**Hand-over after the visit: 96-well deep well plate**

The customer runs a sample-preparation lab and wants to replace racks of loose tubes with a single-use deep well plate. They store, dilute, freeze and spin samples in it, by hand and on robots. We would sell 500,000 a year. It is a cheap consumable and price decides the order.

**What it must fit**
- Footprint to ANSI/SLAS 1: 127.76 x 85.48 mm, within 0.25 mm.
- 8 rows by 12 columns at 9 mm pitch. Well A1 is centred 14.38 mm from the left and 11.24 mm from the back.
- Short flange to ANSI/SLAS 3: 2.41 mm high, at least 1.27 mm wide.
- Undersides of the wells at least 1 mm above the bench (ANSI/SLAS 2).
- Freezer racks take plates up to 35 mm tall.

**What it must do**
- The filling line doses 1.6 mL into each well, and that programme is fixed. Filled plates are frozen under film at -80 °C, and the ice must not lift the film.
- A pipette tip coming straight down the middle of a well should get nearly everything out.
- It is closed with adhesive film or heat-sealed foil. The sealer presses with 1.5 kN for 5 s, and its tray can be fitted out to suit the plate.
- Full plates are spun at 4,000 x g in buckets with bare, flat floors.
- Robot grippers squeeze the long sides with 20 N.
- Open, empty plates are stacked. One may shift no more than 1 mm on the next.
- Staff must see at a glance which way round it is.
- It weighs no more than 75 g empty.

**What it must survive**
Water, ethanol, DMSO and dilute bleach, and 20 minutes at 121 °C in an autoclave, open and empty. Nothing may leach into the samples.

# The design

### 1.6 mL of liquid needs 1.74 mL of well

Water grows by about 9% as it freezes, so a 1.6 mL dose becomes 1.6 x 1.09 = 1.74 mL of ice. That is the volume each well needs to the brim when cold, inside a 9 mm cell and under a 35 mm ceiling.

Two layouts fail at that ceiling. Separate cups hanging from a deck need two walls and a gap in every cell. With 0.8 mm walls and 1 mm of tool steel between them, the mouth is 6.4 mm, and 6.4 x 6.4 x 33 mm is only 1.35 mL. Round wells in a solid block, with an 8.3 mm mouth and 33 mm depth, hold 1.60 mL to the brim and leave no room for ice.

Square wells with shared walls fit. The mouth is 8.3 mm, which leaves a 0.7 mm divider top for the film to stick to. At 31.6 mm deep, the upper 26.6 mm averages 65 mm² and gives 1.72 mL; the tapering bottom adds 0.16 mL. That makes 1.88 mL in a plate 33.9 mm tall, and leaves room for the plate's own shrinkage in the cold. The corners have a 0.6 mm radius, so that wetting liquids such as ethanol creep up them less.

### Getting the last drop under the tip

A flat square floor leaves liquid in four corners that a central tip cannot reach. A cone gathers it, but at the same depth it costs about 0.11 mL, or 1.7 mm of extra height. I choose a round bottom of 3.3 mm inside radius, with a cone of 36° half angle leading down from the square and a 2 mm blend between them.

The dome is 1 mm thick and its lowest point is 1.3 mm above the bench: 1 mm that the standard asks for, and 0.3 mm for scatter in moulding. At 4,000 x g, 27.5 mm of water presses on it with 1000 x 9.81 x 4000 x 0.0275 = 1.08 MPa. The membrane stress is 1.08 x 3.8 / (2 x 1) = 2.1 MPa, so liquid pressure does not set the dome's wall. The block's flat outer walls, also 1 mm thick, fare worse: 21 mm below the surface they bend to about 0.82 x 7.9² / (2 x 1²) = 26 MPa, close to the yield of about 30 MPa.

### One polypropylene for freezer, autoclave and DMSO

Polystyrene softens at about 100 °C, below the autoclave's 121 °C. Polycarbonate survives the heat but DMSO attacks it. Medical-grade polypropylene takes the heat and all four liquids, and it is cheap. I leave it unpigmented, so there is no colourant to leach. Its price is brittleness at -80 °C.

### Carrying a small block on a large footprint

The block of wells is 109.3 x 73.3 mm, well inside the footprint. A deck and a skirt bridge the difference. Filling that space solid would add about 38 g and break the 75 g limit, so it is hollow from below.

A 1 mm deck alone cannot carry the sealer. Spread round the block's 365 mm edge, 1.5 kN is 4.1 N/mm. Over the 5.4 mm gap at the ends, that bends the deck to 4.1 x 5.4 / 2 / (1²/6) = 66 MPa, against a yield of about 30 MPa.

I therefore add 20 ribs between block and skirt, six on each long side and four on each end, at 18 mm pitch and in line with dividers. Each is 23.3 mm tall and tapers from 1.5 mm at the top to 1.1 mm at its lower edge, about 30 mm² in section. If the ribs take the whole 1.5 kN evenly, the mean shear is 1500 / 20 / 30 = 2.5 MPa. They also back the skirt where grippers squeeze it. Below each rib a narrow foot runs on down the skirt to stiffen it.

The skirt is 1 mm thick at the deck and 1.6 mm at its foot. The flange stands about 2 mm out from it, and a groove 1 mm wide and 1.2 mm deep cores the flange from below to avoid a thick section.

### A land for the film, and a seat for the next plate

The divider tops and the block's outer wall form one flat land, 0.8 mm above the deck, so film or foil touches nothing else first.

Inside the flange, a recess 1 mm deep drops over the deck of the plate below, with 0.3 mm of play a side. The skirt's underside rests on that deck. The upper domes hang 0.5 mm into the open mouths, where they are only 4 mm across in an 8.3 mm opening, so they touch nothing.

For orientation I cut the skirt's corner at well H1, with 5.5 mm legs, down to a ledge 19 mm above the bench. The flange below stays whole, so a nest finds the full outline.

### A straight-pull mould with nothing to trim

At 500,000 a year, injection moulding is the clear choice. At an estimated 30 s a cycle, one cavity needs 500,000 x 30 / 3600 = 4,200 hours a year, which one machine can give.

The mould parts at the resting plane and has no slides. Well cores and the outside of the skirt sit in the moving half; domes, ribs and the inside of the skirt sit in the fixed half. The wells, the ribs and the skirt's inside have 0.5° of draft and the skirt's outside has 1.5°. The dividers therefore grow from 0.7 mm at the top to 1.2 mm at the root.

Gates on the domes would put a mark on a wall that must not leak, and a stub there would eat into the 1.3 mm clearance. I put four hot-runner valve gates under the long flanges instead, each in line with a rib. The groove is bridged for 3 mm at each gate, and a dimple 0.1 mm deep keeps the gate mark off the bench. There is no runner to cut away.

Ejector pins push on the deck directly over the ribs, and their marks are sunk 0.1 mm. Round pads at the land's four corners take pins too.

### From mould to bag

There are no bought parts and nothing to assemble. Plates are moulded in a cleanroom, taken out by robot, cooled flat, gauged after a day of shrinkage, leak-tested, stacked and bagged.

### Check against the brief

**Fit.** Footprint, pitch and A1 position are met at nominal size. Scatter in shrinkage can use up the footprint's 0.25 mm, so the mould has to be corrected to measured trial plates. The flange is met: 2.41 mm high and about 2 mm wide, 1.4 mm of it flat. Well clearance is 1.3 mm at nominal size. At exactly 1 mm, ordinary scatter would put some of the 96 domes too low, so the moulder gets 0.3 mm to hold them within. The clearance is to be tested on moulded plates. Height is met at 33.9 mm, with 1.1 mm to spare.

**Mass.** Met as drawn: about 81.5 cm³ at 0.905 g/cm³ is 74 g. That leaves only 1 g, so moulded plates are to be weighed. The strong skirt and deep wells cost a few grams of plastic on every plate.

**Dose and freezing.** The 1.6 mL dose is met. Cooling by 100 °C takes about 1% off every length in polypropylene, which leaves 1.88 x 0.97 = 1.82 mL for 1.74 mL of ice, or about 1.2 mm of height to spare. Wells 2 mm shallower would shrink to 1.71 mL, and the ice would be likely to lift the film. Ice can freeze domed, so film lift is to be tested. A mat with 4 mm plugs would leave 1.61 mL in the well, so such a plate should hold 1.5 mL at most, or 1.4 mL if it is to be frozen.

**Emptying.** To be tested with the customer's tips.

**Sealing.** To be tested. Unsupported, the land is estimated to dish by up to 0.4 mm, so the sealer's tray should support the domes.

**Spinning.** Missed in a bare bucket. Block and liquid, about 0.2 kg, press with 8 kN at 4,000 x g. Over 20 ribs that is 13 MPa of mean shear, with more at their lower corners. I estimate that the rib corners start to yield above about 1,000 x g, and that the middle domes reach the floor at about 2,600 x g and then take a set as well. The plate needs a 2.5 mm rubber pad under its domes, inside the skirt. The pad would stay in the bucket, and the model doesn't have it. Its hardness has to be worked out, and the customer has to agree to use it. The block's outer walls have to be worked out in detail, and thickened if they yield. With the pad, 4,000 x g is then to be tested.

**Gripping.** To be tested; I estimate 0.25 mm of give at 20 N.

**Stacking.** Met for open plates: 0.6 mm of total shift, where 1 mm is allowed. On a sealed plate the upper domes rest on the film and the recess reaches only 0.5 mm down the deck's edge, 0.3 mm of which is rounded. That hardly locates, so sealed plates need a rack.

**Orientation.** Met by the cut corner.

**Environment.** The material suits the liquids and 121 °C. Warping in the autoclave, leaching, and knocks at -80 °C are to be tested.

**Price.** Not costed. It decides the order, so plastic, machine time and mould must be priced before release.

**Moulding risks.** The steel between block and skirt is only 2.2 mm thick at its tip on the long sides and stands about 26 mm tall. Sink may show on the flange at the gate pads. Flow fronts should meet near the middle dividers, lengthwise and crosswise, and the leak test must cover those weld lines.

design.py (build123d, millimetres) builds the pieces and their assembly, and ends with product, the parts list, where each made piece names the folder of its shop programs. Its other words: bodies: what moves as one, the first standing still; order: each copy with the way it comes from, and how far; carries: the load of its use; yearly: how many are made in a year; spec: the ratings, loads, sizes and flows of such a product.

FILE: design.py
"""96 square deep well plate, 1.6 mL, U bottom: one moulding of natural polypropylene."""
from math import cos, radians, sin, tan

from build123d import *

LENGTH, WIDTH, CORNER_R = 127.76, 85.48, 3.18  # ANSI/SLAS 1 footprint
FLANGE_H, FLANGE_W = 2.41, 2  # ANSI/SLAS 3 short flange
COLUMNS, ROWS, PITCH = 12, 8, 9  # ANSI/SLAS 4, centred on the footprint
HEIGHT = 33.9
WALL = 1  # deck, rim, domes and the top of the skirt (the funnels have 0.8)
SKIRT_DRAFT, INNER_DRAFT = 1.5, 0.5  # degrees a side: the skirt grows to 1.6 at its foot

SOLE = 2.5  # the flange's underside reaches in under the skirt, which stands on it
LIP, GROOVE_W, GROOVE_H, GROOVE_DRAFT = 0.7, 1, 1.2, 5  # cores the flange out from below
RECESS_H = 1
SKIRT_R, EDGE_R = 1.2, 0.3
SKIRT_INNER_R = 0.8
KEY, KEY_Z = 5.5, 19  # cut corner at H1, and its ledge
RIM_H, PAD_D, PAD_BLEND = 0.8, 3, 0.5  # raised sealing land and its corner pads

MOUTH, MOUTH_R = 8.3, 0.6
DOME_R = 4.3  # outside of a U bottom
DOME_Z = 1.3  # its lowest point: ANSI/SLAS 2 asks for 1, the rest is for scatter; in a stack it hangs free in the mouth beneath
DOME_ARC = 86  # degrees from its pole to the funnel
FUNNEL = 36  # half angle of the cone that leads from the square into the dome
BLEND_R = 2  # between funnel and dome inside a well

RIB_PITCH, SIDE_RIBS, END_RIBS = 2 * PITCH, 6, 4
RIB = 1.5
RIB_Z, RIB_CORNER_R = 8.8, 0.6  # lower edge, and its blend into the foot
RIB_ROOT_R = 0.25
FOOT, FOOT_TAPER = 1, 6  # each rib runs on down the skirt and keeps it from folding
END_MARK_D, SIDE_MARK_D, MARK_DEPTH = 3, 2.4, 0.1  # ejector marks over the ribs

GATE_PITCH = 3 * RIB_PITCH  # two valve gates under each long flange, in line with a rib
GATE_PAD = 3  # length over which the groove is bridged at a gate
GATE_D, DIMPLE_D = 1.5, 1.9  # a valve pin, and the dimple that keeps its mark off the resting plane

DECK_Z = HEIGHT - RIM_H
SKIRT_L, SKIRT_W = LENGTH - 2 * FLANGE_W, WIDTH - 2 * FLANGE_W
LEAN = (DECK_Z - RECESS_H) * tan(radians(SKIRT_DRAFT))
DECK_L, DECK_W = SKIRT_L - 2 * LEAN, SKIRT_W - 2 * LEAN
BLOCK_L = (COLUMNS - 1) * PITCH + MOUTH + 2 * WALL
BLOCK_W = (ROWS - 1) * PITCH + MOUTH + 2 * WALL
GATES = GridLocations(GATE_PITCH, WIDTH - SOLE, 2, 2).locations


def hanging(length, width, top, bottom, taper, radius=0):
    """A rectangular prism that has its size at the top and narrows toward the bottom."""
    with BuildPart() as prism:
        with BuildSketch(Plane.XY.offset(top)):
            Rectangle(length, width)
        extrude(amount=bottom - top)
        draft(prism.faces().filter_by(Axis.Z, reverse=True), Plane.XY.offset(top), -taper)
        if radius:
            fillet(prism.edges().filter_by(Plane.XY, reverse=True), radius)
    return prism.part


def skirt(inset, radius, taper):
    """The solid within the skirt's outer face, or at inset = WALL within its inner face."""
    key_depth = KEY * cos(radians(45)) + inset
    key = hanging(2 * key_depth, 4 * KEY, DECK_Z, KEY_Z - inset, SKIRT_DRAFT)
    height = DECK_Z - inset - RECESS_H
    spread = height * tan(radians(taper)) - inset
    with BuildPart() as body:
        with BuildSketch(Plane.XY.offset(RECESS_H)):
            RectangleRounded(DECK_L + 2 * spread, DECK_W + 2 * spread, radius)
        extrude(amount=height, taper=taper)
        with Locations((-DECK_L / 2, -DECK_W / 2)):
            add(key, rotation=(0, 0, 45), mode=Mode.SUBTRACT)
        key_edges = body.edges().filter_by(lambda edge: KEY_Z + WALL < edge.center().Z < DECK_Z - 2 * WALL)
        fillet(key_edges, radius)
    return body.part


def footprint(inset):
    """The flange's outline, set in all round."""
    with BuildSketch() as outline:
        RectangleRounded(LENGTH - 2 * inset, WIDTH - 2 * inset, CORNER_R - inset)
    return outline.sketch


def hollow():
    """The room under the deck, between the ribs, and the stacking recess."""
    rib = hanging(RIB, LENGTH, DECK_Z - WALL, RECESS_H, INNER_DRAFT)
    with BuildPart() as room:
        add(skirt(WALL, SKIRT_INNER_R, INNER_DRAFT))
        inside = room.part.bounding_box().size
        with GridLocations(RIB_PITCH, 0, SIDE_RIBS, 1):
            add(rib, mode=Mode.SUBTRACT)
        with GridLocations(0, RIB_PITCH, 1, END_RIBS):
            add(rib, rotation=(0, 0, 90), mode=Mode.SUBTRACT)
        with BuildPart() as between_feet:
            with BuildSketch(Plane.XY.offset(RECESS_H)):
                Rectangle(inside.X - 2 * FOOT, inside.Y - 2 * FOOT)
            extrude(amount=RIB_Z - RECESS_H, taper=FOOT_TAPER)
            fillet(between_feet.edges().group_by(Axis.Z)[-1], RIB_CORNER_R)
        with BuildPart() as recess:
            extrude(footprint(SOLE), amount=RECESS_H, taper=SKIRT_DRAFT)
            fillet(recess.edges().group_by(Axis.Z)[-1], EDGE_R)
    return room.part


def groove():
    """The channel in the flange's underside, between its two lips and bridged by the four gate pads."""
    with BuildPart() as channel:
        extrude(footprint(LIP), amount=GROOVE_H, taper=GROOVE_DRAFT)
        extrude(footprint(LIP + GROOVE_W), amount=GROOVE_H, taper=-GROOVE_DRAFT, mode=Mode.SUBTRACT)
        fillet(channel.edges().group_by(Axis.Z)[-1], EDGE_R)
        with BuildSketch(), Locations(GATES):
            Rectangle(GATE_PAD, SOLE)
        extrude(amount=GROOVE_H, taper=-GROOVE_DRAFT, mode=Mode.SUBTRACT)
    return channel.part


def u_bottom(inset):
    """A dome and its funnel, revolved: the outside of a well, or at inset = WALL its inside."""
    radius, centre, reach = DOME_R - inset, DOME_Z + DOME_R, 0.8 * PITCH
    pole = (0, centre - radius)
    neck = (radius * sin(radians(DOME_ARC)), centre - radius * cos(radians(DOME_ARC)))
    brim = (reach, neck[1] + (reach - neck[0]) / tan(radians(FUNNEL)))
    with BuildPart() as cup:
        with BuildSketch(Plane.XZ) as profile:
            with BuildLine():
                RadiusArc(pole, neck, -radius)
                Polyline(neck, brim, (reach, HEIGHT), (0, HEIGHT), pole)
            make_face()
            if inset:
                fillet(profile.vertices().sort_by(Axis.Y)[1], BLEND_R)
        revolve(axis=Axis.Z)
    return cup.part


def well():
    """The room in one well: 1.88 mL to the brim, so that 1.6 mL may freeze under a film."""
    with BuildPart() as room:
        add(hanging(MOUTH, MOUTH, HEIGHT, DOME_Z, INNER_DRAFT, MOUTH_R))
        add(u_bottom(WALL), mode=Mode.INTERSECT)
    return room.part


def block():
    """The solid block of wells under the deck, with its 96 domes."""
    outline = hanging(BLOCK_L, BLOCK_W, DECK_Z - WALL, 0, INNER_DRAFT, MOUTH_R + WALL)
    with BuildPart() as body:
        with GridLocations(PITCH, PITCH, COLUMNS, ROWS):
            add(u_bottom(0))
        add(outline, mode=Mode.INTERSECT)
    return body.part


def is_rib_root(edge):
    """The tall edges away from the corners, where a rib meets the skirt or the block."""
    middle = edge.center()
    on_a_side = abs(middle.X) < (BLOCK_L - PITCH) / 2 or abs(middle.Y) < (BLOCK_W - PITCH) / 2
    return on_a_side and edge.bounding_box().size.Z > HEIGHT / 2


def make_plate():
    with BuildPart() as plate:
        # Flange, skirt and deck
        extrude(footprint(0), amount=FLANGE_H, taper=SKIRT_DRAFT)
        fillet(plate.edges().group_by(Axis.Z)[-1], EDGE_R)
        add(skirt(0, SKIRT_R, SKIRT_DRAFT))
        fillet(plate.edges().group_by(Axis.Z)[-1], EDGE_R)
        flange_top = plate.faces().filter_by(Plane.XY).sort_by(Axis.Z)[1]
        fillet(flange_top.inner_wires()[0].edges(), EDGE_R)
        add(hollow(), mode=Mode.SUBTRACT)
        add(groove(), mode=Mode.SUBTRACT)

        # Dimples in the gate pads
        with BuildSketch(), Locations(GATES):
            Circle(DIMPLE_D / 2)
        extrude(amount=MARK_DEPTH, mode=Mode.SUBTRACT)

        # Sealing land with its corner pads
        with BuildSketch(Plane.XY.offset(DECK_Z)) as land:
            Rectangle(BLOCK_L, BLOCK_W)
            with GridLocations(BLOCK_L, BLOCK_W, 2, 2):
                Circle(PAD_D / 2)
            fillet(land.vertices().sort_by_distance((0, 0))[:8], PAD_BLEND)
        extrude(amount=RIM_H, taper=SKIRT_DRAFT)

        # Ejector marks, midway across the deck
        with BuildSketch(Plane.XY.offset(DECK_Z)):
            with GridLocations((BLOCK_L + DECK_L) / 2, RIB_PITCH, 2, END_RIBS):
                Circle(END_MARK_D / 2)
            with GridLocations(RIB_PITCH, (BLOCK_W + DECK_W) / 2, SIDE_RIBS, 2):
                Circle(SIDE_MARK_D / 2)
        extrude(amount=-MARK_DEPTH, mode=Mode.SUBTRACT)

        # Block, tied to the skirt by the ribs, and its wells
        add(block())
        fillet(plate.edges().filter_by(is_rib_root), RIB_ROOT_R)
        with GridLocations(PITCH, PITCH, COLUMNS, ROWS):
            add(well(), mode=Mode.SUBTRACT)
    return plate.part


if __name__ == "__main__":
    plate = make_plate()
    assembly = Compound(children=[
        Location((0, 0, 0)) * plate,  # Plate-1
    ])

GRAMS = 74
FULL_ML, MAT_ML = 1.6, 1.5  # working volume of a well: open or under a film, and under a mat's plugs
PLUG = 4  # depth of a mat's plugs, which leave 1.61 mL of room
CUSHION = 2.5  # rubber pad in a centrifuge carrier, which the domes press down to about 1.3
EMPTY_N = round(GRAMS * 9.81 / 1000, 1)
FULL_N = round((GRAMS + COLUMNS * ROWS * FULL_ML) * 9.81 / 1000, 1)
GRIP = [0, -(SKIRT_W + DECK_W) / 4, HEIGHT / 2]  # middle of a long side, between two ribs
HELD = {"grip": "Plate-1", "at": GRIP, "from": 0}
FILM = {"mate": "sealing film", "hold": "Plate-1", "from": 0, "to": BLOCK_L, "source": "usual range"}

product = {
    "name": "96 square deep well plate, 1.6 mL, U bottom",
    "yearly": 500000,
    # Natural PP, without pigment or coat: one wall is hazily see-through, the block of wells milky white
    "pieces": {"Plate": {"folder": "plate", "material": "PP medical", "finish": "translucent white plastic"}},
    "bodies": {"plate": ["Plate-1"]},
    "order": [{"put": ["Plate-1"]}],
    "carries": [{"on": ["Plate-1"], "newtons": 1500}],  # a heat sealer's platen, for 5 s only
    "spec": {
        "size": [LENGTH, WIDTH, HEIGHT],
        "grams": GRAMS,
        "well_ml": {"open": FULL_ML, "under a film": FULL_ML, "under a mat": MAT_ML},
        "mates": [["Plate-1", "SBS plate"], ["Plate-1", "wells 96"]],
        "wetted": ["Plate-1"],
        "meets": ["water", "ethanol", "DMSO", "bleach", "autoclave"],
        "range_c": [-80, 121],  # 121 only open and unloaded, in an autoclave
        # Spun full, the domes bear on the carrier's pad. In a bare carrier the middle domes land on the
        # floor at 2600 g and share the load: the plate holds, but rib corners and those domes take a set
        "rcf": 4000,
        # Gripper, nest, film, carrier, pad and mat are other ware: they are named, not drawn
        "acts": [
            {"act": "plate grip", "mate": "gripper", **HELD, "to": 0.25, "by": ["skirt, backed by its ribs"],
             "curve": [[0, 0], [0.25, 20]], "source": "worked"},
            {"act": "lift", "mate": "stack of plates", **HELD, "to": 10, "by": ["weight"],
             "curve": [[0, EMPTY_N], [10, EMPTY_N]], "source": "worked"},
            {"act": "plate in nest", "mate": "SBS nest", **HELD, "to": 4, "by": ["the nest's spring on the flange"],
             "curve": [[0, 0], [2, 4], [3, 2], [3.9, 2], [4, 10]], "source": "usual range"},
            {"act": "roll film on", **FILM, "at": [-BLOCK_L / 2, 0, HEIGHT], "by": ["adhesive, pressed onto the land"],
             "curve": [[0, 0], [3, 30], [BLOCK_L - 3, 30], [BLOCK_L, 0]]},
            {"act": "lift full", "mate": f"centrifuge carrier with a {CUSHION} mm rubber pad under the domes", **HELD, "to": 50,
             "by": [f"weight, with {FULL_ML} mL a well under the film"],
             "curve": [[0, FULL_N], [50, FULL_N]], "source": "worked"},
            {"act": "seal peel", **FILM, "at": [-BLOCK_L / 2, -BLOCK_W / 2, HEIGHT], "by": ["adhesive"],
             "curve": [[0, 0], [3, 15], [PITCH, 8], [BLOCK_L - PITCH, 8], [BLOCK_L, 0]]},
            {"act": "mat press", "mate": "sealing mat", "hold": "Plate-1", "at": [0, 0, HEIGHT], "from": 0, "to": PLUG,
             "by": [f"the mat's plugs in the mouths, once the wells are drawn down to {MAT_ML} mL or less"],
             "curve": [[0, 0], [1, 30], [PLUG - 0.5, 35], [PLUG, 50]], "source": "usual range"},
        ],
    },
}
